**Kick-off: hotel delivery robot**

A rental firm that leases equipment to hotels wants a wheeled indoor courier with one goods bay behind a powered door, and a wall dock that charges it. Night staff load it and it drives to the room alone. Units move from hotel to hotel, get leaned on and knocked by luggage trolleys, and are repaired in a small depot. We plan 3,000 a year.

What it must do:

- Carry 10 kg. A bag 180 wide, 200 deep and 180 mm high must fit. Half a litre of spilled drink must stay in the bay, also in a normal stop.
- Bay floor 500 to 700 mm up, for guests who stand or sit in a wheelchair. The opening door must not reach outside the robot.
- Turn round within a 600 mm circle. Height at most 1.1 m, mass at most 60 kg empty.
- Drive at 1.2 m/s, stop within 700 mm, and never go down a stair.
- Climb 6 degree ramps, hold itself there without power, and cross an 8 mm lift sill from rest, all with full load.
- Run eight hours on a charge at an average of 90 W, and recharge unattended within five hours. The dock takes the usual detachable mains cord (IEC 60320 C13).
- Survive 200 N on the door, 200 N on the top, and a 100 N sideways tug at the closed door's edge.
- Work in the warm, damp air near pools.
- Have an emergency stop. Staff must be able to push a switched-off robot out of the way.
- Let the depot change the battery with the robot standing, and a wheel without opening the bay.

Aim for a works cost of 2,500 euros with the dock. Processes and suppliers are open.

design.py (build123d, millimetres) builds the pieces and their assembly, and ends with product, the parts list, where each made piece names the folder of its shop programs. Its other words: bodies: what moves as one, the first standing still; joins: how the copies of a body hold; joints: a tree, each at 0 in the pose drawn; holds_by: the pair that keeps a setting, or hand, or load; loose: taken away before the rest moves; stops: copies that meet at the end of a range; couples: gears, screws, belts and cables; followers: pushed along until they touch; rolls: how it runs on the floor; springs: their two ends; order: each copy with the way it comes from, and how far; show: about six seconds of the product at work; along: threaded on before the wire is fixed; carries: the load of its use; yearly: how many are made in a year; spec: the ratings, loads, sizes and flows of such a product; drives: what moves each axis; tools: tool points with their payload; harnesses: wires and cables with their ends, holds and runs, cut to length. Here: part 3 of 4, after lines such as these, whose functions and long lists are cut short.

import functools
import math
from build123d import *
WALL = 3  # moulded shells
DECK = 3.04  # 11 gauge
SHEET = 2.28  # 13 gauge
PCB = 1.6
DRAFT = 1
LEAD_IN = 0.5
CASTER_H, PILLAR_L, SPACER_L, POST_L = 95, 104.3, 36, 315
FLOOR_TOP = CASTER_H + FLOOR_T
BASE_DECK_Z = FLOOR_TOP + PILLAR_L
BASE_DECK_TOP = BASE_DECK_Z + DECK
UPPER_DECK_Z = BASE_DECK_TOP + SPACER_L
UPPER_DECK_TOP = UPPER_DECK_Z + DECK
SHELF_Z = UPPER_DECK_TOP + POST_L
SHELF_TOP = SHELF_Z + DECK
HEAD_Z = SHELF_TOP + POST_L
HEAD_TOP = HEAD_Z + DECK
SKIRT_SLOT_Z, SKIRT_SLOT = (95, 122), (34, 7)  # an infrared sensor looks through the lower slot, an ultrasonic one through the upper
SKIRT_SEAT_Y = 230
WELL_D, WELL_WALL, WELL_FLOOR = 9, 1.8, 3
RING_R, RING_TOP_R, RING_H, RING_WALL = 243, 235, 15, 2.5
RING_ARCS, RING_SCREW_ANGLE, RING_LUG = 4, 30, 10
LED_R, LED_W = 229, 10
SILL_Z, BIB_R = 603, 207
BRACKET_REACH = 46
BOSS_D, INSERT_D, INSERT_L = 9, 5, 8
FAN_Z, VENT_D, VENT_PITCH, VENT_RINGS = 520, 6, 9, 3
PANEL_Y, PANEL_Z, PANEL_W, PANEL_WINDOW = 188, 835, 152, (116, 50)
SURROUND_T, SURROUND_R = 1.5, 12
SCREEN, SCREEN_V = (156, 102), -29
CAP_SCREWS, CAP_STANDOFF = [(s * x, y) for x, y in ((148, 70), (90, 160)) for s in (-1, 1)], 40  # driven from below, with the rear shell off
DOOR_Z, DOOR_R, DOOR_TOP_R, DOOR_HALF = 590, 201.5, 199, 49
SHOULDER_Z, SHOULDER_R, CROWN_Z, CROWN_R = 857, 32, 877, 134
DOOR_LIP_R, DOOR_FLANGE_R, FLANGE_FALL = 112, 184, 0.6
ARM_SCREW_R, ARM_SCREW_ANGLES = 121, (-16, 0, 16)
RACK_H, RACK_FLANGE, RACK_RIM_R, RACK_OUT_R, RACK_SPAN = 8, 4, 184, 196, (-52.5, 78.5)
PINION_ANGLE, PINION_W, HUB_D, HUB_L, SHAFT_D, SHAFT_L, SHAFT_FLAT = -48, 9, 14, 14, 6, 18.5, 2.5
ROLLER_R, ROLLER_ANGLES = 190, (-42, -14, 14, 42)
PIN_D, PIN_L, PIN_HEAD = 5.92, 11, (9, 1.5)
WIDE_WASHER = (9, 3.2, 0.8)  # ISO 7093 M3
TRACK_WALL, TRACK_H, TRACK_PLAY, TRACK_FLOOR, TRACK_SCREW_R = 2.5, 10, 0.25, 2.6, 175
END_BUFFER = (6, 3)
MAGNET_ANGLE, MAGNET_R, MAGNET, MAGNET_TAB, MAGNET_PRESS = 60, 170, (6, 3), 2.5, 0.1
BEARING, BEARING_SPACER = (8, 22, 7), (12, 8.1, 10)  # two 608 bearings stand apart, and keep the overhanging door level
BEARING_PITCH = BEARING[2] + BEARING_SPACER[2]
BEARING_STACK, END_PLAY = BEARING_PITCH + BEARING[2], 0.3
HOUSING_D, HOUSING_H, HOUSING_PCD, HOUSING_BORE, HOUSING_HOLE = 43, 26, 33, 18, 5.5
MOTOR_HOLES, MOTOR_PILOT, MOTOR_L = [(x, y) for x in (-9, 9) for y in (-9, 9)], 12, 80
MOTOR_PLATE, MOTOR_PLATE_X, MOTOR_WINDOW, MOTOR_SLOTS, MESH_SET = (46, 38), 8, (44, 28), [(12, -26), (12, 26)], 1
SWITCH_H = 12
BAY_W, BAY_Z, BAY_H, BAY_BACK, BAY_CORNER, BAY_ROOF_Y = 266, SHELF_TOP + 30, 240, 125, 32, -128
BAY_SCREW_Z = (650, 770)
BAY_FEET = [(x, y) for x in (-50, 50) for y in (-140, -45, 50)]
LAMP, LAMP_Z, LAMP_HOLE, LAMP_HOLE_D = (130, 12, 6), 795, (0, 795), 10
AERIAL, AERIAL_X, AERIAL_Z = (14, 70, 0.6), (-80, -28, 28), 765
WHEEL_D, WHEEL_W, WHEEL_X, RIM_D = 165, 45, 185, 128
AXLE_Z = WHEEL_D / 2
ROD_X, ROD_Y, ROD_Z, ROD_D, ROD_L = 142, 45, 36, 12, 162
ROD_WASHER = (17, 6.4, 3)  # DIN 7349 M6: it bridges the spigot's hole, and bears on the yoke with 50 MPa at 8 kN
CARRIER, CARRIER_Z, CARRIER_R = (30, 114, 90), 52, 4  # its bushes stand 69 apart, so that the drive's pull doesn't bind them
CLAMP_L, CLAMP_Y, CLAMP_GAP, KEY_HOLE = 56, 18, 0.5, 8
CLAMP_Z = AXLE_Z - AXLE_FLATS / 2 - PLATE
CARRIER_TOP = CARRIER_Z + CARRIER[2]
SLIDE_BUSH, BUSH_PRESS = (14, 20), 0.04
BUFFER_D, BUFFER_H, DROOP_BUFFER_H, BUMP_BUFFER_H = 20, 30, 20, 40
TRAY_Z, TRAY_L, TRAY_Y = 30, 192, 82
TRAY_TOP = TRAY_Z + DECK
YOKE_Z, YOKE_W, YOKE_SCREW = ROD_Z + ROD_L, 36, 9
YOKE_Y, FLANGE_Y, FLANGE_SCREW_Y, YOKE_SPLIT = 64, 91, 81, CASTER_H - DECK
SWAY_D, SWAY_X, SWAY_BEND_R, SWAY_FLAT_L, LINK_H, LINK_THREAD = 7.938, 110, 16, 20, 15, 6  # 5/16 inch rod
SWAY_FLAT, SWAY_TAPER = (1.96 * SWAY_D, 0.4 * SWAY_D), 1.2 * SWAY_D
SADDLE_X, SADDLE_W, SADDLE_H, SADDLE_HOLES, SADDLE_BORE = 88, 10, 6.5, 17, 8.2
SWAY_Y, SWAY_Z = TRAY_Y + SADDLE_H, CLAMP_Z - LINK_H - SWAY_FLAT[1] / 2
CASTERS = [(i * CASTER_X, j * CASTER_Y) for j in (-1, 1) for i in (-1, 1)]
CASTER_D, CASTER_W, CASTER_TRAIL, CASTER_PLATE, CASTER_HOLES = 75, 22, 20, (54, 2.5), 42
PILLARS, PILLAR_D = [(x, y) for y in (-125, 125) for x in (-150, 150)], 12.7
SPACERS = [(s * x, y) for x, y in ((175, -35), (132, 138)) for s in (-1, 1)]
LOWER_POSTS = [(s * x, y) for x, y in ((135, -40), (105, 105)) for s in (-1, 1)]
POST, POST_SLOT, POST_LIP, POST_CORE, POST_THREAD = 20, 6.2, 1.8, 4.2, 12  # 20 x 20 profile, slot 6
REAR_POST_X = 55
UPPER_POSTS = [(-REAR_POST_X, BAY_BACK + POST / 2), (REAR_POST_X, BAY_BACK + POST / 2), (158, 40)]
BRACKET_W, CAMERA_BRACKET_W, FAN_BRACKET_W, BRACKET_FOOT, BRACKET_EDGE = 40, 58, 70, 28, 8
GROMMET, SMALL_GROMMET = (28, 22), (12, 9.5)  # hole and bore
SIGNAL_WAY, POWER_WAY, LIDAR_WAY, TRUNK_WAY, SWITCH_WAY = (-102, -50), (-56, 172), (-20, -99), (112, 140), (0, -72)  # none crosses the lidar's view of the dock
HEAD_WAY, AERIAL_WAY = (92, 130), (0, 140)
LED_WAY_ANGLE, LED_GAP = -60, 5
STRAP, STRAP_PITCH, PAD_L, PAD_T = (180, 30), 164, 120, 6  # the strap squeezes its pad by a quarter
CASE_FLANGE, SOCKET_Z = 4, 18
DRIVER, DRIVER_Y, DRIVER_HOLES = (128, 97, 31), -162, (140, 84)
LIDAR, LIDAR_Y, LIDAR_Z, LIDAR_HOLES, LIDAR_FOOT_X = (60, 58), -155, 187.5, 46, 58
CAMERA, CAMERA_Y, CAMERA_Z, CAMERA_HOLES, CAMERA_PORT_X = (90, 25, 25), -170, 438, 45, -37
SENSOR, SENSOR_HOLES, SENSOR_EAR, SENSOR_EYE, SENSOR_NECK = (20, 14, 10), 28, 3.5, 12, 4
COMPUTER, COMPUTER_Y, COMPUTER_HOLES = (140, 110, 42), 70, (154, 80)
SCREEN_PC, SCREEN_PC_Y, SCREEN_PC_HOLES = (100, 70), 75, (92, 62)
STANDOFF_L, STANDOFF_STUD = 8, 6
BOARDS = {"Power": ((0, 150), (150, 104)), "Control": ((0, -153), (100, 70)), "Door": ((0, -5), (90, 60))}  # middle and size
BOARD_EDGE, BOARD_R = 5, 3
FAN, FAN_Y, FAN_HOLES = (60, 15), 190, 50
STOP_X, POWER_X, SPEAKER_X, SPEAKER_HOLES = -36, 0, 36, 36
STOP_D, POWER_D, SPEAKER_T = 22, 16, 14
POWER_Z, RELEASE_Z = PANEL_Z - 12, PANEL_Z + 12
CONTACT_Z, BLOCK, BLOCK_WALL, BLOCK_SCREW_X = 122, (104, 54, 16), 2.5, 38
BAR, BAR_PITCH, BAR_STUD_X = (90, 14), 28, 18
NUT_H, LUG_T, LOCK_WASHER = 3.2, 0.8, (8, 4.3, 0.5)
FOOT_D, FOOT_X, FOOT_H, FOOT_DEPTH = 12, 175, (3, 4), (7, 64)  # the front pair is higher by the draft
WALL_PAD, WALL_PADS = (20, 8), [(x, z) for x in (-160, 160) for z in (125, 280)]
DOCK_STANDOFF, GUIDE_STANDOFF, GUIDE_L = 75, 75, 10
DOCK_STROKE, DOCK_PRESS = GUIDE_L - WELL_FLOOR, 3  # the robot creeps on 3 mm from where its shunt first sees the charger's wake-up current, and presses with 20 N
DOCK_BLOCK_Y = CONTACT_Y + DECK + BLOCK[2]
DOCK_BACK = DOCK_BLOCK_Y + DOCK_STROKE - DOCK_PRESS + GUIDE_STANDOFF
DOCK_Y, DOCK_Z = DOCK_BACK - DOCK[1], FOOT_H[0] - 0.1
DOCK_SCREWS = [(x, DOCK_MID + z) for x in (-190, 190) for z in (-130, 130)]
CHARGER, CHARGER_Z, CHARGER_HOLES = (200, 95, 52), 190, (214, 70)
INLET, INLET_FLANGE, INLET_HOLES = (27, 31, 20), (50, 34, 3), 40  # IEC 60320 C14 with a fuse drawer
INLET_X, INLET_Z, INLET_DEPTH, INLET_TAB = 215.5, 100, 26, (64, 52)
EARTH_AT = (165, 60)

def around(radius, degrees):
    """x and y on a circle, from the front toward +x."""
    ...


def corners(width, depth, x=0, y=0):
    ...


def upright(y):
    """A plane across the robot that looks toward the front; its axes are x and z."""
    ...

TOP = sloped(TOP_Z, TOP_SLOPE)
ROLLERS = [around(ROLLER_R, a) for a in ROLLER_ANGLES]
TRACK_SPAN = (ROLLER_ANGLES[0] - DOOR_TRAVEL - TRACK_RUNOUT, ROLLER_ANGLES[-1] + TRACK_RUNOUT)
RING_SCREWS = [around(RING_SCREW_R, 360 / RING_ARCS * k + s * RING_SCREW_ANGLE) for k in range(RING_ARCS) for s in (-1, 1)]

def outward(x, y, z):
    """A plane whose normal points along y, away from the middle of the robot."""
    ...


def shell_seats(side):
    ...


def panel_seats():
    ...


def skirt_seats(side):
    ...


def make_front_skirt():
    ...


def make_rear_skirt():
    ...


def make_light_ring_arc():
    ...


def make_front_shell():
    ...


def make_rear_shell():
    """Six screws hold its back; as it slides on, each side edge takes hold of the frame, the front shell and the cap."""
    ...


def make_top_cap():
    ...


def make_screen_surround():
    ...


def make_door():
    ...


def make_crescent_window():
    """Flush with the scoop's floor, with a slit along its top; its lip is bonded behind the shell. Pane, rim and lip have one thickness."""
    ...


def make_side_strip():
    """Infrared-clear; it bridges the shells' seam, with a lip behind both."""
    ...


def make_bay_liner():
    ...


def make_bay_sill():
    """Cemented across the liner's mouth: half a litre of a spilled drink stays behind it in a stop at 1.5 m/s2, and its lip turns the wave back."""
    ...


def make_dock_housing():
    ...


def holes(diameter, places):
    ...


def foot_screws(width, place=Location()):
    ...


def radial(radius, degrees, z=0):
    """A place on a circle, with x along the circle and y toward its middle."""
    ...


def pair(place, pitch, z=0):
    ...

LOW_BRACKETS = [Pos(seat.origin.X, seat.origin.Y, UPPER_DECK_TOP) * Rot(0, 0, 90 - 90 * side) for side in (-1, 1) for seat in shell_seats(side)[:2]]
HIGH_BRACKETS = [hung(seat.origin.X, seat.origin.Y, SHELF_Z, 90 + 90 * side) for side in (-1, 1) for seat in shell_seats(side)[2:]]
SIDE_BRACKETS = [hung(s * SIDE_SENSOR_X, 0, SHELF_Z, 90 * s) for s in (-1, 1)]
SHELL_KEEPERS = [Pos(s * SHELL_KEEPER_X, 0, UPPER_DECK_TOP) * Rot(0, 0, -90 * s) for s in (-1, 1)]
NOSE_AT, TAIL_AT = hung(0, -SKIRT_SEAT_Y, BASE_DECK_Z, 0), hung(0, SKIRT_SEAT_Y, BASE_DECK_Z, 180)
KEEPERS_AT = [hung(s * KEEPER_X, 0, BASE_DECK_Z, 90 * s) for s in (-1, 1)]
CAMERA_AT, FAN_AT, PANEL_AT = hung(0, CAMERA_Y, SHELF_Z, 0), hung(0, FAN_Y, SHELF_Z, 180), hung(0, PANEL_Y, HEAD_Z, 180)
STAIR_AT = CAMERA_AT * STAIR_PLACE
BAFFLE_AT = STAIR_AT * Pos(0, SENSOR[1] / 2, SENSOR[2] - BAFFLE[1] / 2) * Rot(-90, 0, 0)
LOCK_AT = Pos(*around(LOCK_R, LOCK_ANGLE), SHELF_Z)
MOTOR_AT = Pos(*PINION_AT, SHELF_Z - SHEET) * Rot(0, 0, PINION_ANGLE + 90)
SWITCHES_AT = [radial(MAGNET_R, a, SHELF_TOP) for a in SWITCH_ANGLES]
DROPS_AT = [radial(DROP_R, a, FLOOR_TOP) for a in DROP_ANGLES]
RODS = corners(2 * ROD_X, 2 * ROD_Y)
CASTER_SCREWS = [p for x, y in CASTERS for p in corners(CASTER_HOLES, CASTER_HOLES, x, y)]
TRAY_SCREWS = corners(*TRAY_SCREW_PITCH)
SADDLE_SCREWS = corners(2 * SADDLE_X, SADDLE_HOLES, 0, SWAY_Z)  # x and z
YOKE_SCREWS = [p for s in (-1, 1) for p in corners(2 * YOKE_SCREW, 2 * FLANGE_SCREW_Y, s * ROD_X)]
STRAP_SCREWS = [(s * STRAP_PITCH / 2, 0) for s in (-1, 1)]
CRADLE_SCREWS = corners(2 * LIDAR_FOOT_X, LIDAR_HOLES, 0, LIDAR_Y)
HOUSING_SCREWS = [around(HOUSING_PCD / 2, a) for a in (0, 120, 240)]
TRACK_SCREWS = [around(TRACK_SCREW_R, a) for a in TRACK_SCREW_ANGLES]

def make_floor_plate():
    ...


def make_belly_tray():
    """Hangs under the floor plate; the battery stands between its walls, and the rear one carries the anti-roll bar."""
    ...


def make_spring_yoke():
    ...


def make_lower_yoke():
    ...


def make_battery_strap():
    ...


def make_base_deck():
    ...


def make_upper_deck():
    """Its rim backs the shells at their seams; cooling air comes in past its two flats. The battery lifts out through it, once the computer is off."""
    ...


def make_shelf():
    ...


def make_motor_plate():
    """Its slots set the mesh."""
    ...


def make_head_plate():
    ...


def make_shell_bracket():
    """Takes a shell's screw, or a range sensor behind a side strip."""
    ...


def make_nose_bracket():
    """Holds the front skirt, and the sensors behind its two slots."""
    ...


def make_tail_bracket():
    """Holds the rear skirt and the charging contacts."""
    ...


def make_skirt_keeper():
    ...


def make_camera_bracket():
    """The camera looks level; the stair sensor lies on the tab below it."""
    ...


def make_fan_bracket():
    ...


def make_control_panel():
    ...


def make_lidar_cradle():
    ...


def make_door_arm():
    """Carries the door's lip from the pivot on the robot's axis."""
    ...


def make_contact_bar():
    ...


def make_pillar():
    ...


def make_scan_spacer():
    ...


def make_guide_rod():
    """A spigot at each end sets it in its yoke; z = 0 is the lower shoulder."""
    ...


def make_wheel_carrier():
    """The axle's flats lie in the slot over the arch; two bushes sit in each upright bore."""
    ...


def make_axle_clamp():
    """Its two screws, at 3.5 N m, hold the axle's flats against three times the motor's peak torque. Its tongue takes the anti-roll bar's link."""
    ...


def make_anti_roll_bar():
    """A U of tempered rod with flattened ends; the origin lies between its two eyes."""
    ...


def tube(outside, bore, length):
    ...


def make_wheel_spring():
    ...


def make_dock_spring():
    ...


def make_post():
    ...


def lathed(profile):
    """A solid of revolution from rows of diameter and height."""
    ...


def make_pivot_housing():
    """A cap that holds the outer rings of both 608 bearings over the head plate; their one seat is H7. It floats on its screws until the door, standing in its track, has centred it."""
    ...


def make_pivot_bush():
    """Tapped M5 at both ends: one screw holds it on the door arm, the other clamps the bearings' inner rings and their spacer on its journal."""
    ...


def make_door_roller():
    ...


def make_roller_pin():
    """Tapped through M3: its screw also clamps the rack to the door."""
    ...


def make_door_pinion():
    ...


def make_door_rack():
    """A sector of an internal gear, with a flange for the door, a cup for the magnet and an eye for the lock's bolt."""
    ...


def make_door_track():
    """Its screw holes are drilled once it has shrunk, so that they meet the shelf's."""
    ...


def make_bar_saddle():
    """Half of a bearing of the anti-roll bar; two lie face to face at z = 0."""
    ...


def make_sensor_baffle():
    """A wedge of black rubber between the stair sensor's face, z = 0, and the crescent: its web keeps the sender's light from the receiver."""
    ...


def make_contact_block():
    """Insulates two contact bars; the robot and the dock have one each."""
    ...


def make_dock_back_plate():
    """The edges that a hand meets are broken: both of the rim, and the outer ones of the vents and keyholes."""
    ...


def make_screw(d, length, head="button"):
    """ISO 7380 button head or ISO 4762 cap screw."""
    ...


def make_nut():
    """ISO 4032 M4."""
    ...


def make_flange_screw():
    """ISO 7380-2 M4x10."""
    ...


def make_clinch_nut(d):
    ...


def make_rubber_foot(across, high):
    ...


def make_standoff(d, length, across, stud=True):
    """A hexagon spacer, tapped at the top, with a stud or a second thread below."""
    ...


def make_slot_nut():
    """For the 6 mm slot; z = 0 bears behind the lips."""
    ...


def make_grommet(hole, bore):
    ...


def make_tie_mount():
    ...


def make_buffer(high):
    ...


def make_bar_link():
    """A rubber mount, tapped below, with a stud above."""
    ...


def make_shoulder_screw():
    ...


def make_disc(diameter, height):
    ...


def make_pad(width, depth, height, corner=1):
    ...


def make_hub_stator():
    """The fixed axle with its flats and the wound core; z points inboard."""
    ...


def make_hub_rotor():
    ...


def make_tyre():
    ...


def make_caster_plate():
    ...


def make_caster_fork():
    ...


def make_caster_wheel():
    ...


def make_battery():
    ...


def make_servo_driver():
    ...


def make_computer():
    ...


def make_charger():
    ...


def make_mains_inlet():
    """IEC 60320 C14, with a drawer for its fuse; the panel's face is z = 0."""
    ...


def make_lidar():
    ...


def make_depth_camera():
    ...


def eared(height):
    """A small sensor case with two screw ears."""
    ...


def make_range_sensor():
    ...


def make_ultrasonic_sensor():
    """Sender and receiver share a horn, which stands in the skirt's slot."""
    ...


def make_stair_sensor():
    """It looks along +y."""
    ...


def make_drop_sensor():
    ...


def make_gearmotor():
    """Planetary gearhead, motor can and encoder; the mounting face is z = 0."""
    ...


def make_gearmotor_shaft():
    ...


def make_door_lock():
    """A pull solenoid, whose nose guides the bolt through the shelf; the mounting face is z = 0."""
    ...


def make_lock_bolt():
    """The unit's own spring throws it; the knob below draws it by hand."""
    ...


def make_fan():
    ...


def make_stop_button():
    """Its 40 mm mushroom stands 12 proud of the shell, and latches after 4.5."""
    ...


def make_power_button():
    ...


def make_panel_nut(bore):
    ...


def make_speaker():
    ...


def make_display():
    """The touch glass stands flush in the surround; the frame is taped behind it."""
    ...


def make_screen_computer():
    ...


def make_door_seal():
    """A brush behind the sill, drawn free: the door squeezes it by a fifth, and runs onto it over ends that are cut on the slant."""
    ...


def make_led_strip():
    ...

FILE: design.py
def bare_board(name):
    width, depth = BOARDS[name][1]
    with BuildPart() as board:
        with BuildSketch():
            RectangleRounded(width, depth, BOARD_R)
            holes(3.2, corners(width - 2 * BOARD_EDGE, depth - 2 * BOARD_EDGE))
        extrude(amount=PCB)
    return board.part


def make_power_board():
    return bare_board("Power")


def make_control_board():
    return bare_board("Control")


def make_door_board():
    return bare_board("Door")


# Where each copy sits

PLACES = {}
FLIP = Rot(180, 0, 0)


def put(piece, *places):
    """Places copies of a piece, and gives their names."""
    known = PLACES.setdefault(piece, [])
    known += [p.location if isinstance(p, Plane) else p for p in places or [Location()]]
    return [f"{piece}-{k + 1}" for k in range(len(known) - max(len(places), 1), len(known))]


def copies(piece, shape):
    return [place * shape for place in PLACES[piece]]


def on(points, z):
    return [Pos(x, y, z) for x, y in points]


def under(points, z):
    return [Pos(x, y, z) * FLIP for x, y in points]


def on_face(bracket, height, x=0):
    """A place on an angle bracket's face, with z out of it."""
    return bracket * Pos(x, 0, height) * Rot(-90, 0, 0)


def behind(place, depth=DECK):
    return place * Pos(0, 0, -depth) * FLIP


def contact_set(block):
    """A block with its two bars, their studs, nuts, and a second nut on each terminal."""
    studs = corners(2 * BAR_STUD_X, BAR_PITCH)
    return dict(block=put("Contact block", block),
                bars=put("Contact bar", *[block * Pos(0, s * BAR_PITCH / 2, BLOCK[2]) for s in (-1, 1)]),
                studs=put("Contact stud", *[block * at for at in under(studs, BLOCK[2] + DECK)]),
                nuts=put("Nut M4", *[block * at for at in under(studs, BLOCK[2] - BLOCK_WALL)]),
                terminals=put("Nut M4", *[block * at for at in under(studs[::3], BLOCK[2] - BLOCK_WALL - NUT_H - LUG_T)]))


def board_set(piece, place, pitch):
    """A board on four standoffs; place lies on the deck under its middle."""
    return [put("Standoff M3x8", *[place * at for at in on(corners(*pitch), 0)]),
            put(piece, place * Pos(0, 0, STANDOFF_L)),
            put("Screw M3x6", *[place * at for at in on(corners(*pitch), STANDOFF_L + PCB)])]


MOUNTS = {}


def tie_mounts(z, turn=Location(), frame=Location(), **rows):
    """Places cable tie mounts, each named for what it holds, at x, y and the bundle's bearing from +x."""
    for name, (x, y, bearing) in rows.items():
        place = frame * Pos(x, y, z) * Rot(0, 0, bearing) * turn
        MOUNTS[name] = put("Tie mount", place)[0], place
    return [MOUNTS[name][0] for name in rows]


def board_pitch(name):
    return [size - 2 * BOARD_EDGE for size in BOARDS[name][1]]


SIDES = {"right": -1, "left": 1}  # as the robot drives
floor_plate = put("Floor plate", Pos(0, 0, CASTER_H))
tray, tray_screws = put("Belly tray", Pos(0, 0, TRAY_Z)), put("Screw M5x10", *under(TRAY_SCREWS, CASTER_H - DECK))
casters = [put("Caster plate", Pos(x, y, CASTER_H)) + put("Caster fork", Pos(x, y, CASTER_H))
           + put("Caster wheel", Pos(x, y + CASTER_TRAIL, CASTER_D / 2) * Rot(0, 90, 0)) for x, y in CASTERS]
caster_screws = put("Screw M5x8", *under(CASTER_SCREWS, CASTER_H - CASTER_PLATE[1]))
rods, foot_washers, head_washers = put("Guide rod", *on(RODS, ROD_Z)), put("Thick washer M6", *under(RODS, ROD_Z - DECK)), put("Thick washer M6", *on(RODS, YOKE_Z + DECK))
rod_feet, rod_heads = put("Screw M6x16", *under(RODS, ROD_Z - DECK - ROD_WASHER[2])), put("Screw M6x16", *on(RODS, YOKE_Z + DECK + ROD_WASHER[2]))
STRUTS = [(s * ROD_X, 0) for s in SIDES.values()]
droop_buffers, droop_screws = put("Droop buffer", *on(STRUTS, ROD_Z)), put("Screw M6x10", *under(STRUTS, ROD_Z - DECK))
bump_buffers, bump_screws = put("Bump buffer", *under(STRUTS, YOKE_Z)), put("Screw M6x10", *on(STRUTS, YOKE_Z + DECK))
yokes, lower_yokes = put("Spring yoke", *on(STRUTS, YOKE_SPLIT)), put("Lower yoke", *under(STRUTS, YOKE_SPLIT))
yoke_screws = put("Screw M6x16", *under(YOKE_SCREWS, YOKE_SPLIT - DECK))
wheels = {}
for side, s in SIDES.items():
    hub = Plane((s * WHEEL_X, 0, AXLE_Z), x_dir=(0, 1, 0), z_dir=(-s, 0, 0))
    bores = [(s * ROD_X, -ROD_Y), (s * ROD_X, ROD_Y)]
    wheels[side] = dict(stator=put("Hub motor stator", hub), rotor=put("Hub motor rotor", hub) + put("Tyre", hub),
                        carrier=put("Wheel carrier", Pos(s * ROD_X, 0, CARRIER_Z)),
                        low=put("Slide bush", *on(bores, CARRIER_Z + LEAD_IN)), high=put("Slide bush", *under(bores, CARRIER_TOP - LEAD_IN)),
                        clamp=put("Axle clamp", Pos(s * ROD_X, 0, CLAMP_Z) * Rot(0, 0, 90 - 90 * s)),
                        screws=put("Cap screw M6x20", *under([(s * ROD_X, -CLAMP_Y), (s * ROD_X, CLAMP_Y)], CLAMP_Z)),
                        link=put("Bar link", Pos(s * SWAY_X, 0, CLAMP_Z - LINK_H)), link_screw=put("Screw M6x8", Pos(s * SWAY_X, 0, SWAY_Z - SWAY_FLAT[1] / 2) * FLIP),
                        springs=put("Wheel spring", *on(bores, CARRIER_TOP)))
sway_bar, saddle_screws = put("Anti-roll bar", Pos(0, 0, SWAY_Z)), put("Screw M4x16", *[outward(x, SWAY_Y + SADDLE_H, z) for x, z in SADDLE_SCREWS])
saddles = [put("Bar saddle", *pair(Pos(0, SWAY_Y, SWAY_Z) * Rot(turn, 0, 0), 2 * SADDLE_X)) for turn in (90, -90)]
STRAP_Z = BASE_DECK_TOP + STANDOFF_L
battery, battery_pad = put("Battery", Pos(0, 0, TRAY_TOP)), put("Battery pad", Pos(0, 0, STRAP_Z - PAD_T))
strap_posts, strap, strap_screws = put("Standoff M3x8", *on(STRAP_SCREWS, BASE_DECK_TOP)), put("Battery strap", Pos(0, 0, STRAP_Z)), put("Screw M3x8", *on(STRAP_SCREWS, STRAP_Z + DECK))
driver, driver_screws = put("Servo driver", Pos(0, DRIVER_Y, FLOOR_TOP)), put("Screw M4x10", *on(corners(*DRIVER_HOLES, 0, DRIVER_Y), FLOOR_TOP + CASE_FLANGE))
power_board = board_set("Power board", Pos(*BOARDS["Power"][0], FLOOR_TOP), board_pitch("Power"))
drop_sensors, drop_screws = put("Drop sensor", *DROPS_AT), put("Screw M3x6", *[p for at in DROPS_AT for p in pair(at, SENSOR_HOLES, SENSOR_EAR)])
pillars, pillar_feet, pillar_heads = put("Pillar", *on(PILLARS, FLOOR_TOP)), put("Screw M6x16", *under(PILLARS, CASTER_H)), put("Screw M6x16", *on(PILLARS, BASE_DECK_TOP))

base_deck, base_grommets = put("Base deck", Pos(0, 0, BASE_DECK_Z)), put("Grommet", *on([SIGNAL_WAY, POWER_WAY], BASE_DECK_Z))
led_grommet = put("Small grommet", radial(LED_R, LED_WAY_ANGLE, BASE_DECK_Z))
spacers, spacer_feet = put("Scan spacer", *on(SPACERS, BASE_DECK_TOP)), put("Screw M6x16", *under(SPACERS, BASE_DECK_Z))
cradle, cradle_screws = put("Lidar cradle", Pos(0, LIDAR_Y, LIDAR_Z) * Rot(0, 0, 90)), put("Screw M3x6", *under(CRADLE_SCREWS, BASE_DECK_Z - SHEET))
lidar, lidar_screws = put("Lidar", Pos(0, LIDAR_Y, LIDAR_Z)), put("Screw M3x8", *under(corners(LIDAR_HOLES, LIDAR_HOLES, 0, LIDAR_Y), LIDAR_Z - SHEET))
skirt_brackets = put("Nose bracket", NOSE_AT) + put("Tail bracket", TAIL_AT)
skirt_bracket_screws = put("Screw M3x6", *foot_screws(BRACKET_W, NOSE_AT), *foot_screws(BLOCK[0], TAIL_AT))
keepers, keeper_screws = put("Skirt keeper", *KEEPERS_AT), put("Screw M3x6", *[p for at in KEEPERS_AT for p in foot_screws(BRACKET_W, at)])
RANGE_AT = [on_face(NOSE_AT, BASE_DECK_Z - SKIRT_SLOT_Z[0])] + [on_face(at, BRACKET_REACH) for at in SIDE_BRACKETS]
range_sensors = [(put("Range sensor", at), put("Screw M3x6", *pair(at, SENSOR_HOLES, SENSOR_EAR))) for at in RANGE_AT]
SONAR_AT = on_face(NOSE_AT, BASE_DECK_Z - SKIRT_SLOT_Z[1])
sonar, sonar_screws = put("Ultrasonic sensor", SONAR_AT), put("Screw M3x6", *pair(SONAR_AT, SENSOR_HOLES, SENSOR_EAR))
ROBOT_BLOCK, DOCK_BLOCK = outward(0, SKIRT_SEAT_Y, CONTACT_Z).location, upright(DOCK_BLOCK_Y) * Pos(0, CONTACT_Z)
robot_contacts, contact_screws = contact_set(ROBOT_BLOCK), put("Screw M4x8", *pair(ROBOT_BLOCK, 2 * BLOCK_SCREW_X, WELL_FLOOR))
nose_nuts = put("Clinch nut", *[behind(seat.location) for seat in skirt_seats(-1)])
tail_nuts = put("Clinch nut", *[behind(seat.location) for seat in skirt_seats(1)], *pair(behind(ROBOT_BLOCK), 2 * BLOCK_SCREW_X))
led_strip = put("LED strip", Pos(0, 0, BASE_DECK_TOP) * Rot(0, 0, LED_WAY_ANGLE))
ring = put("Light ring arc", *[Pos(0, 0, BASE_DECK_TOP) * Rot(0, 0, 360 / RING_ARCS * k) for k in range(RING_ARCS)])
ring_screws = put("Screw M3x6", *on(RING_SCREWS, BASE_DECK_TOP + RING_WALL))

upper_deck, upper_grommets = put("Upper deck", Pos(0, 0, UPPER_DECK_Z)), put("Grommet", *on([SIGNAL_WAY, POWER_WAY, LIDAR_WAY], UPPER_DECK_Z))
spacer_heads = put("Screw M6x16", *on(SPACERS, UPPER_DECK_TOP))
lower_posts, lower_feet, lower_heads = put("Post", *on(LOWER_POSTS, UPPER_DECK_TOP)), put("Screw M5x12", *under(LOWER_POSTS, UPPER_DECK_Z)), put("Screw M5x12", *on(LOWER_POSTS, SHELF_TOP))
low_brackets, low_bracket_screws = put("Shell bracket", *LOW_BRACKETS), put("Screw M3x6", *[p for at in LOW_BRACKETS + SHELL_KEEPERS for p in foot_screws(BRACKET_W, at)])
shell_keepers = put("Shell bracket", *SHELL_KEEPERS)
computer, computer_screws = put("Navigation computer", Pos(0, COMPUTER_Y, UPPER_DECK_TOP)), put("Screw M3x8", *on(corners(*COMPUTER_HOLES, 0, COMPUTER_Y), UPPER_DECK_TOP + CASE_FLANGE))
control_board = board_set("Control board", Pos(*BOARDS["Control"][0], UPPER_DECK_TOP), board_pitch("Control"))

shelf, shelf_grommets = put("Shelf", Pos(0, 0, SHELF_Z)), put("Grommet", *on([TRUNK_WAY, SWITCH_WAY], SHELF_Z))

high_brackets = put("Shell bracket", *HIGH_BRACKETS, *SIDE_BRACKETS) + put("Camera bracket", CAMERA_AT) + put("Fan bracket", FAN_AT)
high_bracket_screws = put("Screw M3x6", *[p for at in HIGH_BRACKETS + SIDE_BRACKETS for p in foot_screws(BRACKET_W, at)],
                          *foot_screws(CAMERA_BRACKET_W, CAMERA_AT), *foot_screws(FAN_BRACKET_W, FAN_AT))
clinch_nuts = put("Clinch nut", *[behind(on_face(at, BRACKET_REACH)) for at in LOW_BRACKETS[2:] + HIGH_BRACKETS[2:]])
CAMERA_FACE, FAN_FACE = on_face(CAMERA_AT, SHELF_Z - CAMERA_Z), on_face(FAN_AT, SHELF_Z - FAN_Z)
camera, camera_screws = put("Depth camera", CAMERA_FACE), put("Screw M3x6", *pair(behind(CAMERA_FACE), CAMERA_HOLES))
stair_sensor, baffle, stair_screws = put("Stair sensor", STAIR_AT), put("Sensor baffle", BAFFLE_AT), put("Screw M3x6", *pair(STAIR_AT, SENSOR_HOLES, SENSOR_EAR))
lock, bolt, lock_screws = put("Door lock", LOCK_AT), put("Door lock bolt", LOCK_AT), put("Screw M3x6", *pair(LOCK_AT * FLIP, SENSOR_HOLES, SENSOR_EAR))
fan, fan_screws = put("Fan", FAN_FACE), put("Screw M3x20", *[FAN_FACE * at for at in on(corners(FAN_HOLES, FAN_HOLES), FAN[1])])
door_board = board_set("Door board", Pos(*BOARDS["Door"][0], SHELF_Z) * FLIP, board_pitch("Door"))
door_motor, door_shaft = put("Door gearmotor", MOTOR_AT), put("Door gearmotor shaft", MOTOR_AT)
motor_plate, motor_screws = put("Motor plate", MOTOR_AT), put("Screw M3x8", *[MOTOR_AT * at for at in on(MOTOR_HOLES, SHEET)])
mesh_washers, mesh_screws = put("Wide washer M3", *[MOTOR_AT * at for at in under(MOTOR_SLOTS, 0)]), put("Screw M3x8", *[MOTOR_AT * at for at in under(MOTOR_SLOTS, -WIDE_WASHER[2])])
PINION = MOTOR_AT * Pos(0, 0, DOOR_Z - SHELF_Z + SHEET - PINION_W + 0.5)
pinion, set_screw = put("Door pinion", PINION), put("Set screw", PINION * Pos(SHAFT_FLAT + 4, 0, -HUB_L / 2) * Rot(0, 90, 0))
track, track_screws = put("Door track", Pos(0, 0, SHELF_TOP)), put("Screw M3x6", *on(TRACK_SCREWS, SHELF_TOP + WALL))
end_buffers = put("End buffer", *[radial(ROLLER_R, a, SHELF_TOP + TRACK_H - END_BUFFER[0] / 2) * Rot(0, turn, 0) for a, turn in zip(TRACK_SPAN, (90, -90))])
switches, switch_screws = put("Door end switch", *SWITCHES_AT), put("Screw M3x6", *[p for at in SWITCHES_AT for p in pair(at, SENSOR_HOLES, SENSOR_EAR)])
bay_feet, bay_feet_screws = put("Rubber buffer", *on(BAY_FEET, SHELF_TOP)), put("Screw M6x10", *under(BAY_FEET, SHELF_Z))

PIN_Z, PIN_SEAT_Z = DOOR_Z - RACK_FLANGE - WIDE_WASHER[2] - PIN_L, DOOR_Z + WALL + FLANGE_FALL
door, rack, magnet = put("Door"), put("Door rack", Pos(0, 0, DOOR_Z)), put("Magnet", *under([around(MAGNET_R, MAGNET_ANGLE)], DOOR_Z))
rollers, pins, pin_screws = put("Door roller", *on(ROLLERS, PIN_Z + 0.1)), put("Roller pin", *on(ROLLERS, PIN_Z)), put("Screw M3x16", *on(ROLLERS, PIN_SEAT_Z + WIDE_WASHER[2]))
pin_washers, door_washers = put("Wide washer M3", *under(ROLLERS, DOOR_Z - RACK_FLANGE)), put("Wide washer M3", *on(ROLLERS, PIN_SEAT_Z))
arm, arm_screws = put("Door arm", Pos(0, 0, CROWN_Z - WALL - DECK)), put("Screw M3x6", *on([around(ARM_SCREW_R, a) for a in ARM_SCREW_ANGLES], CROWN_Z))
liner, bay_sill, lamp = put("Bay liner"), put("Bay sill"), put("Bay lamp", upright(BAY_BACK - WALL) * Pos(0, LAMP_Z))
aerials = put("Antenna", *[outward(x, BAY_BACK, AERIAL_Z) for x in AERIAL_X])
upper_posts, upper_feet, upper_heads = put("Post", *on(UPPER_POSTS, SHELF_TOP)), put("Screw M5x12", *under(UPPER_POSTS, SHELF_Z)), put("Screw M5x12", *on(UPPER_POSTS, HEAD_TOP))
BAY_SCREWS = [Pos(s * REAR_POST_X, z) for z in BAY_SCREW_Z for s in (-1, 1)]
slot_nuts, liner_screws = put("Slot nut", *[upright(BAY_BACK + POST_LIP) * at for at in BAY_SCREWS]), put("Screw M4x8", *[upright(BAY_BACK - WALL) * at for at in BAY_SCREWS])
head_plate, head_grommets = put("Head plate", Pos(0, 0, HEAD_Z)), put("Grommet", *on([HEAD_WAY, AERIAL_WAY], HEAD_Z))
BEARINGS_AT = [Pos(0, 0, HEAD_TOP + z) for z in (0, BEARING_PITCH)]
pivot_bush, inner_rings, outer_rings = put("Pivot bush", Pos(0, 0, CROWN_Z - WALL)), put("Bearing inner ring", *BEARINGS_AT), put("Bearing outer ring", *BEARINGS_AT)
bearing_spacer = put("Bearing spacer", Pos(0, 0, HEAD_TOP + BEARING[2]))
pivot_washer, pivot_screw = put("Washer M5", Pos(0, 0, HEAD_TOP + BEARING_STACK)), put("Screw M5x10", Pos(0, 0, HEAD_TOP + BEARING_STACK + 1))
bush_screw = put("Screw M5x10", Pos(0, 0, CROWN_Z - WALL - DECK) * FLIP)
housing, housing_washers = put("Pivot housing", Pos(0, 0, HEAD_TOP)), put("Wide washer M3", *on(HOUSING_SCREWS, HEAD_TOP + HOUSING_H))
housing_screws = put("Screw M3x30", *on(HOUSING_SCREWS, HEAD_TOP + HOUSING_H + WIDE_WASHER[2]))
screen_computer = board_set("Screen computer", Pos(0, SCREEN_PC_Y, HEAD_TOP), SCREEN_PC_HOLES)
panel, panel_screws = put("Control panel", PANEL_AT), put("Screw M3x6", *foot_screws(PANEL_W, PANEL_AT))
panel_nuts = put("Clinch nut", *[behind(seat.location) for seat in panel_seats()])
STOP_AT, POWER_AT, RELEASE_AT, SPEAKER_AT = (outward(x, PANEL_Y, z).location for x, z in ((STOP_X, PANEL_Z), (POWER_X, POWER_Z), (POWER_X, RELEASE_Z), (SPEAKER_X, PANEL_Z)))
buttons = put("Stop button", STOP_AT) + put("Power button", POWER_AT) + put("Brake release button", RELEASE_AT)
button_nuts = put("Stop button nut", behind(STOP_AT)) + put("Power button nut", behind(POWER_AT), behind(RELEASE_AT))
speaker, speaker_screws = put("Speaker", behind(SPEAKER_AT)), put("Screw M3x10", *pair(SPEAKER_AT * Rot(0, 0, 90), SPEAKER_HOLES))

front_skirt, front_skirt_screws = put("Front skirt"), put("Screw M4x8", *[seat.offset(WELL_FLOOR) for seat in skirt_seats(-1)])
rear_skirt, rear_skirt_screws = put("Rear skirt"), put("Screw M4x8", *[seat.offset(WELL_FLOOR) for seat in skirt_seats(1)])
front_shell, crescent, strips = put("Front shell"), put("Crescent window"), put("Side strip", Location(), Rot(0, 0, 180))
door_seal = put("Door seal", Pos(0, 0, SILL_Z - 1))
shell_inserts = put("Insert M4", *[behind(seat.location, 0) for seat in shell_seats(-1)])
front_shell_screws = put("Flange screw M4x10", *[behind(seat.location) for seat in shell_seats(-1)])
rear_shell, rear_shell_screws = put("Rear shell"), put("Screw M4x8", *[seat.offset(WELL_FLOOR) for seat in shell_seats(1) + panel_seats()])
cap, cap_screws = put("Top cap"), put("Screw M4x10", *under(CAP_SCREWS, HEAD_Z))
cap_inserts, cap_standoffs = (put(piece, *under(CAP_SCREWS, HEAD_TOP + CAP_STANDOFF)) for piece in ("Insert M4", "Standoff M4x40"))
SCREEN_AT = TOP.offset(-SURROUND_T) * Pos(0, SCREEN_V)
surround, display = put("Screen surround", TOP.offset(-SURROUND_T)), put("Display", SCREEN_AT)

DOCK_FACE = upright(DOCK_BACK).location
DOCK_GUIDES = pair(DOCK_FACE * Pos(0, CONTACT_Z), 2 * BLOCK_SCREW_X)
dock_back, dock_housing = put("Dock back plate", DOCK_FACE * Pos(0, 0, -SHEET) * Rot(0, 0, 90)), put("Dock housing")
charger = put("Charger", DOCK_FACE * Pos(0, CHARGER_Z))
charger_screws = put("Screw M4x8", *[DOCK_FACE * at for at in on(corners(*CHARGER_HOLES, 0, CHARGER_Z), CASE_FLANGE)])
charger_nuts = put("Clinch nut", *[DOCK_FACE * at for at in under(corners(*CHARGER_HOLES, 0, CHARGER_Z), -SHEET)])
INLET_AT, EARTH = Plane((INLET_X, DOCK_BACK - INLET_DEPTH, INLET_Z), x_dir=(0, 0, 1), z_dir=(1, 0, 0)).location, DOCK_FACE * Pos(EARTH_AT)
inlet, inlet_screws = put("Mains inlet", INLET_AT), put("Screw M3x8", *pair(INLET_AT, INLET_HOLES, INLET_FLANGE[2]))
inlet_nuts = put("Clinch nut M3", *pair(behind(INLET_AT, SHEET), INLET_HOLES))
EARTH_LUG = EARTH * Pos(0, 0, NUT_H + 2 * LOCK_WASHER[2])
earth_stud, earth_washers = put("Earth stud", EARTH * Pos(0, 0, -SHEET)), put("Earth lock washer", EARTH, EARTH_LUG * FLIP)
earth_nuts = put("Nut M4", EARTH * Pos(0, 0, LOCK_WASHER[2]), EARTH_LUG * Pos(0, 0, LUG_T))
guides, guide_screws = put("Standoff M3x75", *DOCK_GUIDES), put("Screw M3x8", *[behind(at, SHEET) for at in DOCK_GUIDES])
dock_springs = put("Dock spring", *DOCK_GUIDES)
dock_contacts, shoulder_screws = contact_set(DOCK_BLOCK), put("Shoulder screw", *pair(DOCK_BLOCK, 2 * BLOCK_SCREW_X, WELL_FLOOR + DOCK_PRESS))
dock_inserts = put("Insert M4", *[DOCK_FACE * at for at in under(DOCK_SCREWS, DOCK_STANDOFF)])
dock_standoffs = put("Standoff M4x75", *[DOCK_FACE * at for at in under(DOCK_SCREWS, DOCK_STANDOFF)])
dock_screws = put("Screw M4x8", *[DOCK_FACE * at for at in under(DOCK_SCREWS, -SHEET)])
dock_feet = [foot for name, depth in zip(("Rear foot", "Front foot"), FOOT_DEPTH)
             for foot in put(name, *pair(Pos(0, DOCK_BACK, DOCK_Z) * Rot(-DRAFT, 0, 0) * Pos(0, -depth), 2 * FOOT_X))]
wall_pads = put("Wall pad", *[DOCK_FACE * at for at in on(WALL_PADS, -SHEET)])

floor_mounts = tie_mounts(FLOOR_TOP, right=(-100, -101, -90), left=(100, -101, -90), right_brake=(-100, 88, 90), left_brake=(100, 88, 90))
base_mounts = tie_mounts(BASE_DECK_Z, FLIP, drive_rear=(102, 60, -90), drive_front=(102, -60, -90), base=(-102, -100, -90), ring=(-148, -152, 170),
                         nose_right=(-50, -196, 0), nose_left=(60, -200, 0), aft=(-102, 40, 90), tail_right=(-80, 135, 0), tail_left=(65, 135, 0))
upper_mounts = tie_mounts(UPPER_DECK_TOP, trunk=(62, 166, -15), control_rear=(128, 78, -90), control_front=(100, -64, -120), gauge=(76, -150, -115), link=(-62, -96, 160), sensors=(-94, -104, 105))
shelf_mounts = tie_mounts(SHELF_Z, FLIP, door=(75, 85, -120), fan=(-25, 110, -80), side_right=(-110, 0, 0), side_left=(110, 0, 180), stair=(26, -110, 90), lock=(100, -62, 170))
stair_mount = tie_mounts(0, FLIP, upright(CAMERA_Y + DECK).location, camera=(16, 485, 90))
switch_mounts = tie_mounts(SHELF_TOP, shut=(55, -68, 180), open=(-50, -68, 0))
liner_mounts = tie_mounts(0, FLIP, upright(BAY_BACK).location, bay_low=(86, 645, 90), bay_high=(86, 740, 90))
post_mount = tie_mounts(0, FLIP, upright(BAY_BACK + POST).location, panel=(REAR_POST_X, 782, 180))
panel_mount = tie_mounts(0, frame=upright(PANEL_Y - DECK).location, buttons=(38, 867, 0))

if __name__ == "__main__":
    assembly = Compound(children=[
        *copies("Front skirt", make_front_skirt()),  # Front skirt
        *copies("Rear skirt", make_rear_skirt()),  # Rear skirt
        *copies("Light ring arc", make_light_ring_arc()),  # Light ring arc
        *copies("Front shell", make_front_shell()),  # Front shell
        *copies("Rear shell", make_rear_shell()),  # Rear shell
        *copies("Crescent window", make_crescent_window()),  # Crescent window
        *copies("Side strip", make_side_strip()),  # Side strip
        *copies("Top cap", make_top_cap()),  # Top cap
        *copies("Screen surround", make_screen_surround()),  # Screen surround
        *copies("Door", make_door()),  # Door
        *copies("Bay liner", make_bay_liner()),  # Bay liner
        *copies("Bay sill", make_bay_sill()),  # Bay sill
        *copies("Floor plate", make_floor_plate()),  # Floor plate
        *copies("Belly tray", make_belly_tray()),  # Belly tray
        *copies("Spring yoke", make_spring_yoke()),  # Spring yoke
        *copies("Lower yoke", make_lower_yoke()),  # Lower yoke
        *copies("Battery strap", make_battery_strap()),  # Battery strap
        *copies("Base deck", make_base_deck()),  # Base deck
        *copies("Upper deck", make_upper_deck()),  # Upper deck
        *copies("Shelf", make_shelf()),  # Shelf
        *copies("Motor plate", make_motor_plate()),  # Motor plate
        *copies("Head plate", make_head_plate()),  # Head plate
        *copies("Shell bracket", make_shell_bracket()),  # Shell bracket
        *copies("Nose bracket", make_nose_bracket()),  # Nose bracket
        *copies("Tail bracket", make_tail_bracket()),  # Tail bracket
        *copies("Skirt keeper", make_skirt_keeper()),  # Skirt keeper
        *copies("Camera bracket", make_camera_bracket()),  # Camera bracket
        *copies("Fan bracket", make_fan_bracket()),  # Fan bracket
        *copies("Control panel", make_control_panel()),  # Control panel
        *copies("Lidar cradle", make_lidar_cradle()),  # Lidar cradle
        *copies("Pillar", make_pillar()),  # Pillar
        *copies("Scan spacer", make_scan_spacer()),  # Scan spacer
        *copies("Post", make_post()),  # Post
        *copies("Guide rod", make_guide_rod()),  # Guide rod
        *copies("Wheel carrier", make_wheel_carrier()),  # Wheel carrier
        *copies("Axle clamp", make_axle_clamp()),  # Axle clamp
        *copies("Wheel spring", make_wheel_spring()),  # Wheel spring
        *copies("Anti-roll bar", make_anti_roll_bar()),  # Anti-roll bar
        *copies("Bar saddle", make_bar_saddle()),  # Bar saddle
        *copies("Sensor baffle", make_sensor_baffle()),  # Sensor baffle
        *copies("Door arm", make_door_arm()),  # Door arm
        *copies("Pivot housing", make_pivot_housing()),  # Pivot housing
        *copies("Pivot bush", make_pivot_bush()),  # Pivot bush
        *copies("Door rack", make_door_rack()),  # Door rack
        *copies("Door pinion", make_door_pinion()),  # Door pinion
        *copies("Door track", make_door_track()),  # Door track
        *copies("Door roller", make_door_roller()),  # Door roller
        *copies("Roller pin", make_roller_pin()),  # Roller pin
        *copies("Contact block", make_contact_block()),  # Contact block
        *copies("Contact bar", make_contact_bar()),  # Contact bar
        *copies("Power board", make_power_board()),  # Power board
        *copies("Control board", make_control_board()),  # Control board
        *copies("Door board", make_door_board()),  # Door board
        *copies("Dock housing", make_dock_housing()),  # Dock housing
        *copies("Dock back plate", make_dock_back_plate()),  # Dock back plate
        *copies("Dock spring", make_dock_spring()),  # Dock spring
        *copies("Hub motor stator", make_hub_stator()),  # Hub motor stator
        *copies("Hub motor rotor", make_hub_rotor()),  # Hub motor rotor
        *copies("Tyre", make_tyre()),  # Tyre
        *copies("Caster plate", make_caster_plate()),  # Caster plate
        *copies("Caster fork", make_caster_fork()),  # Caster fork
        *copies("Caster wheel", make_caster_wheel()),  # Caster wheel
        *copies("Door gearmotor", make_gearmotor()),  # Door gearmotor
        *copies("Door gearmotor shaft", make_gearmotor_shaft()),  # Door gearmotor shaft
        *copies("Door lock", make_door_lock()),  # Door lock
        *copies("Door lock bolt", make_lock_bolt()),  # Door lock bolt
        *copies("Battery", make_battery()),  # Battery
        *copies("Battery pad", make_pad(PAD_L, STRAP[1], PAD_T)),  # Battery pad
        *copies("Servo driver", make_servo_driver()),  # Servo driver
        *copies("Navigation computer", make_computer()),  # Navigation computer
        *copies("Screen computer", make_screen_computer()),  # Screen computer
        *copies("Display", make_display()),  # Display
        *copies("Lidar", make_lidar()),  # Lidar
        *copies("Depth camera", make_depth_camera()),  # Depth camera
        *copies("Range sensor", make_range_sensor()),  # Range sensor
        *copies("Ultrasonic sensor", make_ultrasonic_sensor()),  # Ultrasonic sensor
        *copies("Stair sensor", make_stair_sensor()),  # Stair sensor
        *copies("Drop sensor", make_drop_sensor()),  # Drop sensor
        *copies("Door end switch", eared(SWITCH_H)),  # Door end switch
        *copies("LED strip", make_led_strip()),  # LED strip
        *copies("Bay lamp", make_pad(*LAMP)),  # Bay lamp
        *copies("Antenna", make_pad(*AERIAL)),  # Antenna
        *copies("Fan", make_fan()),  # Fan
        *copies("Speaker", make_speaker()),  # Speaker
        *copies("Stop button", make_stop_button()),  # Stop button
        *copies("Stop button nut", make_panel_nut(STOP_D)),  # Stop button nut
        *copies("Power button", make_power_button()),  # Power button
        *copies("Brake release button", make_power_button()),  # Brake release button
        *copies("Power button nut", make_panel_nut(POWER_D)),  # Power button nut
        *copies("Charger", make_charger()),  # Charger
        *copies("Mains inlet", make_mains_inlet()),  # Mains inlet
        *copies("Bearing inner ring", tube(12.5, BEARING[0], BEARING[2])),  # Bearing inner ring
        *copies("Bearing outer ring", tube(BEARING[1], 13, BEARING[2])),  # Bearing outer ring
        *copies("Bearing spacer", tube(*BEARING_SPACER)),  # Bearing spacer
        *copies("Slide bush", tube(SLIDE_BUSH[0] + BUSH_PRESS, ROD_D, SLIDE_BUSH[1])),  # Slide bush
        *copies("Rubber buffer", make_buffer(BUFFER_H)),  # Rubber buffer
        *copies("Droop buffer", make_buffer(DROOP_BUFFER_H)),  # Droop buffer
        *copies("Bump buffer", make_buffer(BUMP_BUFFER_H)),  # Bump buffer
        *copies("Bar link", make_bar_link()),  # Bar link
        *copies("Rear foot", make_rubber_foot(FOOT_D, FOOT_H[0])),  # Rear foot
        *copies("Front foot", make_rubber_foot(FOOT_D, FOOT_H[1])),  # Front foot
        *copies("Wall pad", make_rubber_foot(*WALL_PAD)),  # Wall pad
        *copies("End buffer", make_disc(*END_BUFFER)),  # End buffer
        *copies("Grommet", make_grommet(*GROMMET)),  # Grommet
        *copies("Small grommet", make_grommet(*SMALL_GROMMET)),  # Small grommet
        *copies("Door seal", make_door_seal()),  # Door seal
        *copies("Tie mount", make_tie_mount()),  # Tie mount
        *copies("Magnet", make_disc(*MAGNET)),  # Magnet
        *copies("Insert M4", lathed([(4, 0), (INSERT_D, 0), (INSERT_D, -INSERT_L), (4, -INSERT_L)])),  # Insert M4
        *copies("Clinch nut", make_clinch_nut(4)),  # Clinch nut
        *copies("Clinch nut M3", make_clinch_nut(3)),  # Clinch nut M3
        *copies("Contact stud", make_disc(4, 15)),  # Contact stud
        *copies("Earth stud", make_disc(4, 12)),  # Earth stud
        *copies("Earth lock washer", tube(*LOCK_WASHER)),  # Earth lock washer
        *copies("Nut M4", make_nut()),  # Nut M4
        *copies("Slot nut", make_slot_nut()),  # Slot nut
        *copies("Wide washer M3", tube(*WIDE_WASHER)),  # Wide washer M3
        *copies("Washer M5", tube(10, 5.3, 1)),  # Washer M5
        *copies("Thick washer M6", tube(*ROD_WASHER)),  # Thick washer M6
        *copies("Set screw", lathed([(0, 0), (3, 0), (3, -3.6), (2.3, -4), (0, -4)])),  # Set screw
        *copies("Shoulder screw", make_shoulder_screw()),  # Shoulder screw
        *copies("Standoff M3x8", make_standoff(3, STANDOFF_L, 5.5)),  # Standoff M3x8
        *copies("Standoff M3x75", make_standoff(3, GUIDE_STANDOFF, 7, stud=False)),  # Standoff M3x75
        *copies("Standoff M4x40", make_standoff(4, CAP_STANDOFF, 7)),  # Standoff M4x40
        *copies("Standoff M4x75", make_standoff(4, DOCK_STANDOFF, 7)),  # Standoff M4x75
        *copies("Cap screw M6x20", make_screw(6, 20, "cap")),  # Cap screw M6x20
        *copies("Flange screw M4x10", make_flange_screw()),  # Flange screw M4x10
        *copies("Screw M3x6", make_screw(3, 6)),  # Screw M3x6
        *copies("Screw M3x8", make_screw(3, 8)),  # Screw M3x8
        *copies("Screw M3x10", make_screw(3, 10)),  # Screw M3x10
        *copies("Screw M3x16", make_screw(3, 16)),  # Screw M3x16
        *copies("Screw M3x20", make_screw(3, 20)),  # Screw M3x20
        *copies("Screw M3x30", make_screw(3, 30)),  # Screw M3x30
        *copies("Screw M4x8", make_screw(4, 8)),  # Screw M4x8
        *copies("Screw M4x10", make_screw(4, 10)),  # Screw M4x10
        *copies("Screw M4x16", make_screw(4, 16)),  # Screw M4x16
        *copies("Screw M5x8", make_screw(5, 8)),  # Screw M5x8
        *copies("Screw M5x10", make_screw(5, 10)),  # Screw M5x10
        *copies("Screw M5x12", make_screw(5, 12)),  # Screw M5x12
        *copies("Screw M6x8", make_screw(6, 8)),  # Screw M6x8
        *copies("Screw M6x10", make_screw(6, 10)),  # Screw M6x10
        *copies("Screw M6x16", make_screw(6, 16)),  # Screw M6x16
    ])


# Order of assembly

ABOVE, BELOW, FRONT, BACK, LEFT, RIGHT = (0, 0, 1), (0, 0, -1), (0, -1, 0), (0, 1, 0), (1, 0, 0), (-1, 0, 0)


def come(way, *lots, travel=40):
    """One step for each lot of copies, all from the same side."""
    return [{"put": lot, "from": way, "travel": travel} for lot in lots]


def aside(name, first, *steps):
    return {"group": name, "steps": [{"put": first}, *steps]}


def with_nuts(way, brackets, nuts, nut_way):
    """Clinch nuts are pressed into each bracket before it is fitted."""
    each = len(nuts) // len(brackets)
    return [step for k, bracket in enumerate(brackets)
            for step in (aside(bracket.lower(), [bracket], *come(nut_way, nuts[each * k:each * k + each])), *come(way, ["@" + bracket.lower()]))]


def wheel_steps(side):
    """Each wheel is built into its frame on the bench, where the rods' screws shut the springs in; the whole goes up into the floor plate.
    To change a wheel, its plugs are pulled behind the skirt, and the frame comes out downward after its four screws and those of the anti-roll bar's eyes."""
    wheel, k = wheels[side], list(SIDES).index(side)
    return [aside(f"{side} frame", [lower_yokes[k]], *come(ABOVE, rods[k::2] + [droop_buffers[k]], travel=80), *come(BELOW, foot_washers[k::2], rod_feet[k::2] + [droop_screws[k]]),
                  aside(f"{side} wheel", wheel["carrier"], *come(ABOVE, wheel["high"]), *come(BELOW, wheel["low"]),
                        *come(BELOW, wheel["stator"] + wheel["rotor"], travel=110), *come(BELOW, wheel["clamp"], wheel["screws"] + wheel["link"], travel=80)),
                  *come(ABOVE, [f"@{side} wheel"], wheel["springs"], travel=200),
                  aside(f"{side} yoke", [yokes[k]], *come(BELOW, [bump_buffers[k]]), *come(ABOVE, [bump_screws[k]])),
                  *come(ABOVE, [f"@{side} yoke"], head_washers[k::2], rod_heads[k::2], travel=120)),
            *come(BELOW, [f"@{side} frame"], yoke_screws[4 * k:4 * k + 4], travel=220)]


def contact_steps(name, contacts, face, back):
    bars = [step for k, bar in enumerate(contacts["bars"])
            for step in (aside(bar.lower(), [bar], *come(face, contacts["studs"][2 * k:2 * k + 2])), *come(face, ["@" + bar.lower()]))]
    return [aside(name, contacts["block"], *bars, *come(back, contacts["nuts"], contacts["terminals"])), *come(face, ["@" + name])]


ORDER = [
    {"put": floor_plate},
    *come(BELOW, tray, tray_screws, travel=100),
    *wheel_steps("right"), *wheel_steps("left"),
    *come(BACK, saddles[0], sway_bar, saddles[1], saddle_screws, travel=110), *come(BELOW, [wheel["link_screw"][0] for wheel in wheels.values()]),
    *come(BELOW, *casters, caster_screws, travel=100),
    *come(ABOVE, pillars + floor_mounts, travel=120), *come(BELOW, pillar_feet, travel=100),
    *come(ABOVE, driver + drop_sensors, driver_screws + drop_screws, *power_board, travel=190),

    aside("base deck", base_deck, *come(ABOVE, base_grommets + led_grommet + spacers + strap_posts + led_strip, ring, ring_screws),
          *with_nuts(BELOW, skirt_brackets[:1], nose_nuts, BACK), *with_nuts(BELOW, skirt_brackets[1:], tail_nuts, FRONT),
          *come(BELOW, spacer_feet + base_mounts, cradle + keepers, skirt_bracket_screws + cradle_screws + keeper_screws),
          *come(ABOVE, lidar, travel=70), *come(BELOW, lidar_screws), *come(FRONT, *range_sensors[0], sonar, sonar_screws),
          *contact_steps("robot contacts", robot_contacts, BACK, FRONT), *come(BACK, contact_screws)),
    *come(ABOVE, ["@base deck"], pillar_heads, travel=170),
    aside("upper deck", upper_deck, *with_nuts(ABOVE, low_brackets[2:], clinch_nuts[:2], FRONT), *come(ABOVE, upper_grommets + upper_mounts + low_brackets[:2] + shell_keepers, low_bracket_screws),
          *come(ABOVE, *control_board, lower_posts), *come(BELOW, lower_feet)),
    *come(ABOVE, ["@upper deck"], spacer_heads),
    aside("shelf", shelf, *come(ABOVE, shelf_grommets + switch_mounts), *with_nuts(BELOW, high_brackets[2:4], clinch_nuts[2:], FRONT),
          *come(BELOW, shelf_mounts + high_brackets[:2] + high_brackets[4:], lock + bolt, high_bracket_screws + lock_screws, *door_board),
          *come(tuple(STAIR_AT.z_axis.direction), stair_sensor, stair_screws), *come(tuple(BAFFLE_AT.z_axis.direction), baffle),
          *come(FRONT, camera), *come(BACK, camera_screws + stair_mount, fan, fan_screws), *come(RIGHT, *range_sensors[1]), *come(LEFT, *range_sensors[2]),
          *come(ABOVE, track, track_screws, end_buffers, switches + bay_feet, switch_screws), *come(BELOW, bay_feet_screws)),
    *come(ABOVE, ["@shelf"], lower_heads, travel=170),
    aside("door", door, *come(BELOW, rack, pin_washers, rollers, pins, arm), *come(ABOVE, magnet + door_washers + pivot_bush, pin_screws + arm_screws), *come(BELOW, bush_screw)),
    *come(ABOVE, ["@door"], travel=60),
    aside("liner", liner, *come(ABOVE, bay_sill), *come(FRONT, lamp), *come(BACK, aerials + liner_mounts, upper_posts[:2], post_mount), *come(ABOVE, slot_nuts[:2], slot_nuts[2:], travel=240),
          *come(FRONT, liner_screws, travel=330)),
    {"put": ["@liner"], "path": [[0, 0, 1], [0, 420, 0]]},
    *come(ABOVE, upper_posts[2:]), *come(BELOW, upper_feet),
    aside("head", head_plate, *come(ABOVE, head_grommets, *screen_computer),
          aside("panel", panel, *come(FRONT, panel_nuts), *come(BACK, buttons), *come(FRONT, button_nuts, speaker + panel_mount), *come(BACK, speaker_screws)), *come(BELOW, ["@panel"]), *come(BELOW, panel_screws, travel=10)),
    *come(ABOVE, ["@head"], upper_heads, inner_rings[:1] + outer_rings[:1], bearing_spacer, inner_rings[1:] + outer_rings[1:],
          housing, housing_washers, housing_screws, pivot_washer, pivot_screw, travel=100),
    aside("door drive", door_motor + door_shaft, *come(ABOVE, motor_plate, motor_screws, pinion), *come((*around(-1, PINION_ANGLE), 0), set_screw)),
    *come(BELOW, ["@door drive"]), *come(BELOW, mesh_washers, mesh_screws, travel=120),
    {"put": battery, "path": [[0, 0, 265], [0, 420, 0]]},  # it is changed by the same way, with the robot standing
    aside("strap", strap, *come(BELOW, battery_pad)),
    {"put": ["@strap"], "path": [[0, 0, 110], [0, 300, 0]]}, *come(ABOVE, strap_screws),
    {"put": computer, "path": [[0, 0, 80], [0, 300, 0]]}, *come(ABOVE, computer_screws),
    *come(FRONT, front_skirt, front_skirt_screws, travel=260), *come(BACK, rear_skirt, rear_skirt_screws, travel=260),
    aside("front shell", front_shell, *come(BACK, shell_inserts + crescent + strips + door_seal)),
    *come(FRONT, ["@front shell"], travel=260),
    *come(BACK, front_shell_screws, travel=360),
    aside("cap", cap, *come(BELOW, cap_inserts, cap_standoffs), aside("screen", surround, *come(tuple(-TOP.z_dir), display)), *come(ABOVE, ["@screen"])),
    {"put": ["@cap"], "path": [[0, 3.3, 140], [0, 0, 200]]}, *come(BELOW, cap_screws),
    *come(BACK, rear_shell, rear_shell_screws, travel=260),
    aside("dock", dock_back, *come(BACK, charger_nuts + earth_stud), *come(RIGHT, inlet_nuts), *come(LEFT, inlet, inlet_screws), *come(FRONT, earth_washers[:1], earth_nuts[:1], earth_washers[1:], earth_nuts[1:]),
          *come(FRONT, charger + guides, charger_screws), *come(BACK, guide_screws), *come(FRONT, dock_springs),
          *contact_steps("dock contacts", dock_contacts, FRONT, BACK), *come(FRONT, shoulder_screws),
          aside("dock housing", dock_housing, *come(BACK, dock_inserts, dock_standoffs)), *come(FRONT, ["@dock housing"], travel=120), *come(BACK, dock_screws + wall_pads), *come(BELOW, dock_feet)),
    *come(BACK, ["@dock"], travel=100),
]


# Wiring

PINS = {
    "trunk": "+12V_NAV +12V_SCREEN +12V +24V +5V VBAT_SENSE CHARGE_SENSE GND GND GND GND VDOOR STOP_SENSE DRIVE_ON DRIVE_SENSE BRAKE_OFF",
    "pack": "CAN_H CAN_L GND",
    "gauge": "CAN_H CAN_L GND POWER_OFF",
    "panel": "BUTTON SWITCHED STOP_FEED STOP STOP_FEED VDOOR BUTTON RELEASE",
    "control": "+12V GND +5V VBAT_SENSE CHARGE_SENSE STOP_SENSE DRIVE_ON DRIVE_SENSE BRAKE_OFF",
    "door": "VDOOR +24V GND",
    "base": "+5V GND DROP_R +5V GND DROP_L +5V GND RANGE +12V GND RING_DATA CAN_H CAN_L GND +5V GND SONAR +5V GND TAIL_R +5V GND TAIL_L",
    "link": "+5V GND DOOR_1 DOOR_2 DOOR_A DOOR_B SHUT OPEN SIDE_R SIDE_L FAN_ON LAMP_ON UNLOCK STAIR",
    "motor": "MOTOR_1 MOTOR_2 +5V GND DOOR_A DOOR_B",
}
COLOURS = {"GND": "black", "VBAT": "red", "VDRIVE": "red", "CHARGE": "red", "BRAKE": "red", "SWITCHED": "red", "+24V": "red", "+24V_F": "red", "+12V": "yellow", "+5V": "orange",
           "+12V_NAV": "yellow", "+12V_SCREEN": "yellow", "VDOOR": "brown", "L": "brown", "N": "blue", "PE": "green-yellow", "U": "yellow", "V": "green", "W": "blue"}
LABEL = "by a numbered sleeve"
ENCODER = "+5V GND ENCODER_A ENCODER_B HALL_U HALL_V HALL_W THERMISTOR"
SAFETY = "STOP_FEED STOP STOP_FEED VDOOR BUTTON RELEASE"


def socket(board, ref, **more):
    return {"board": f"{board} board-1", "ref": ref, **more}
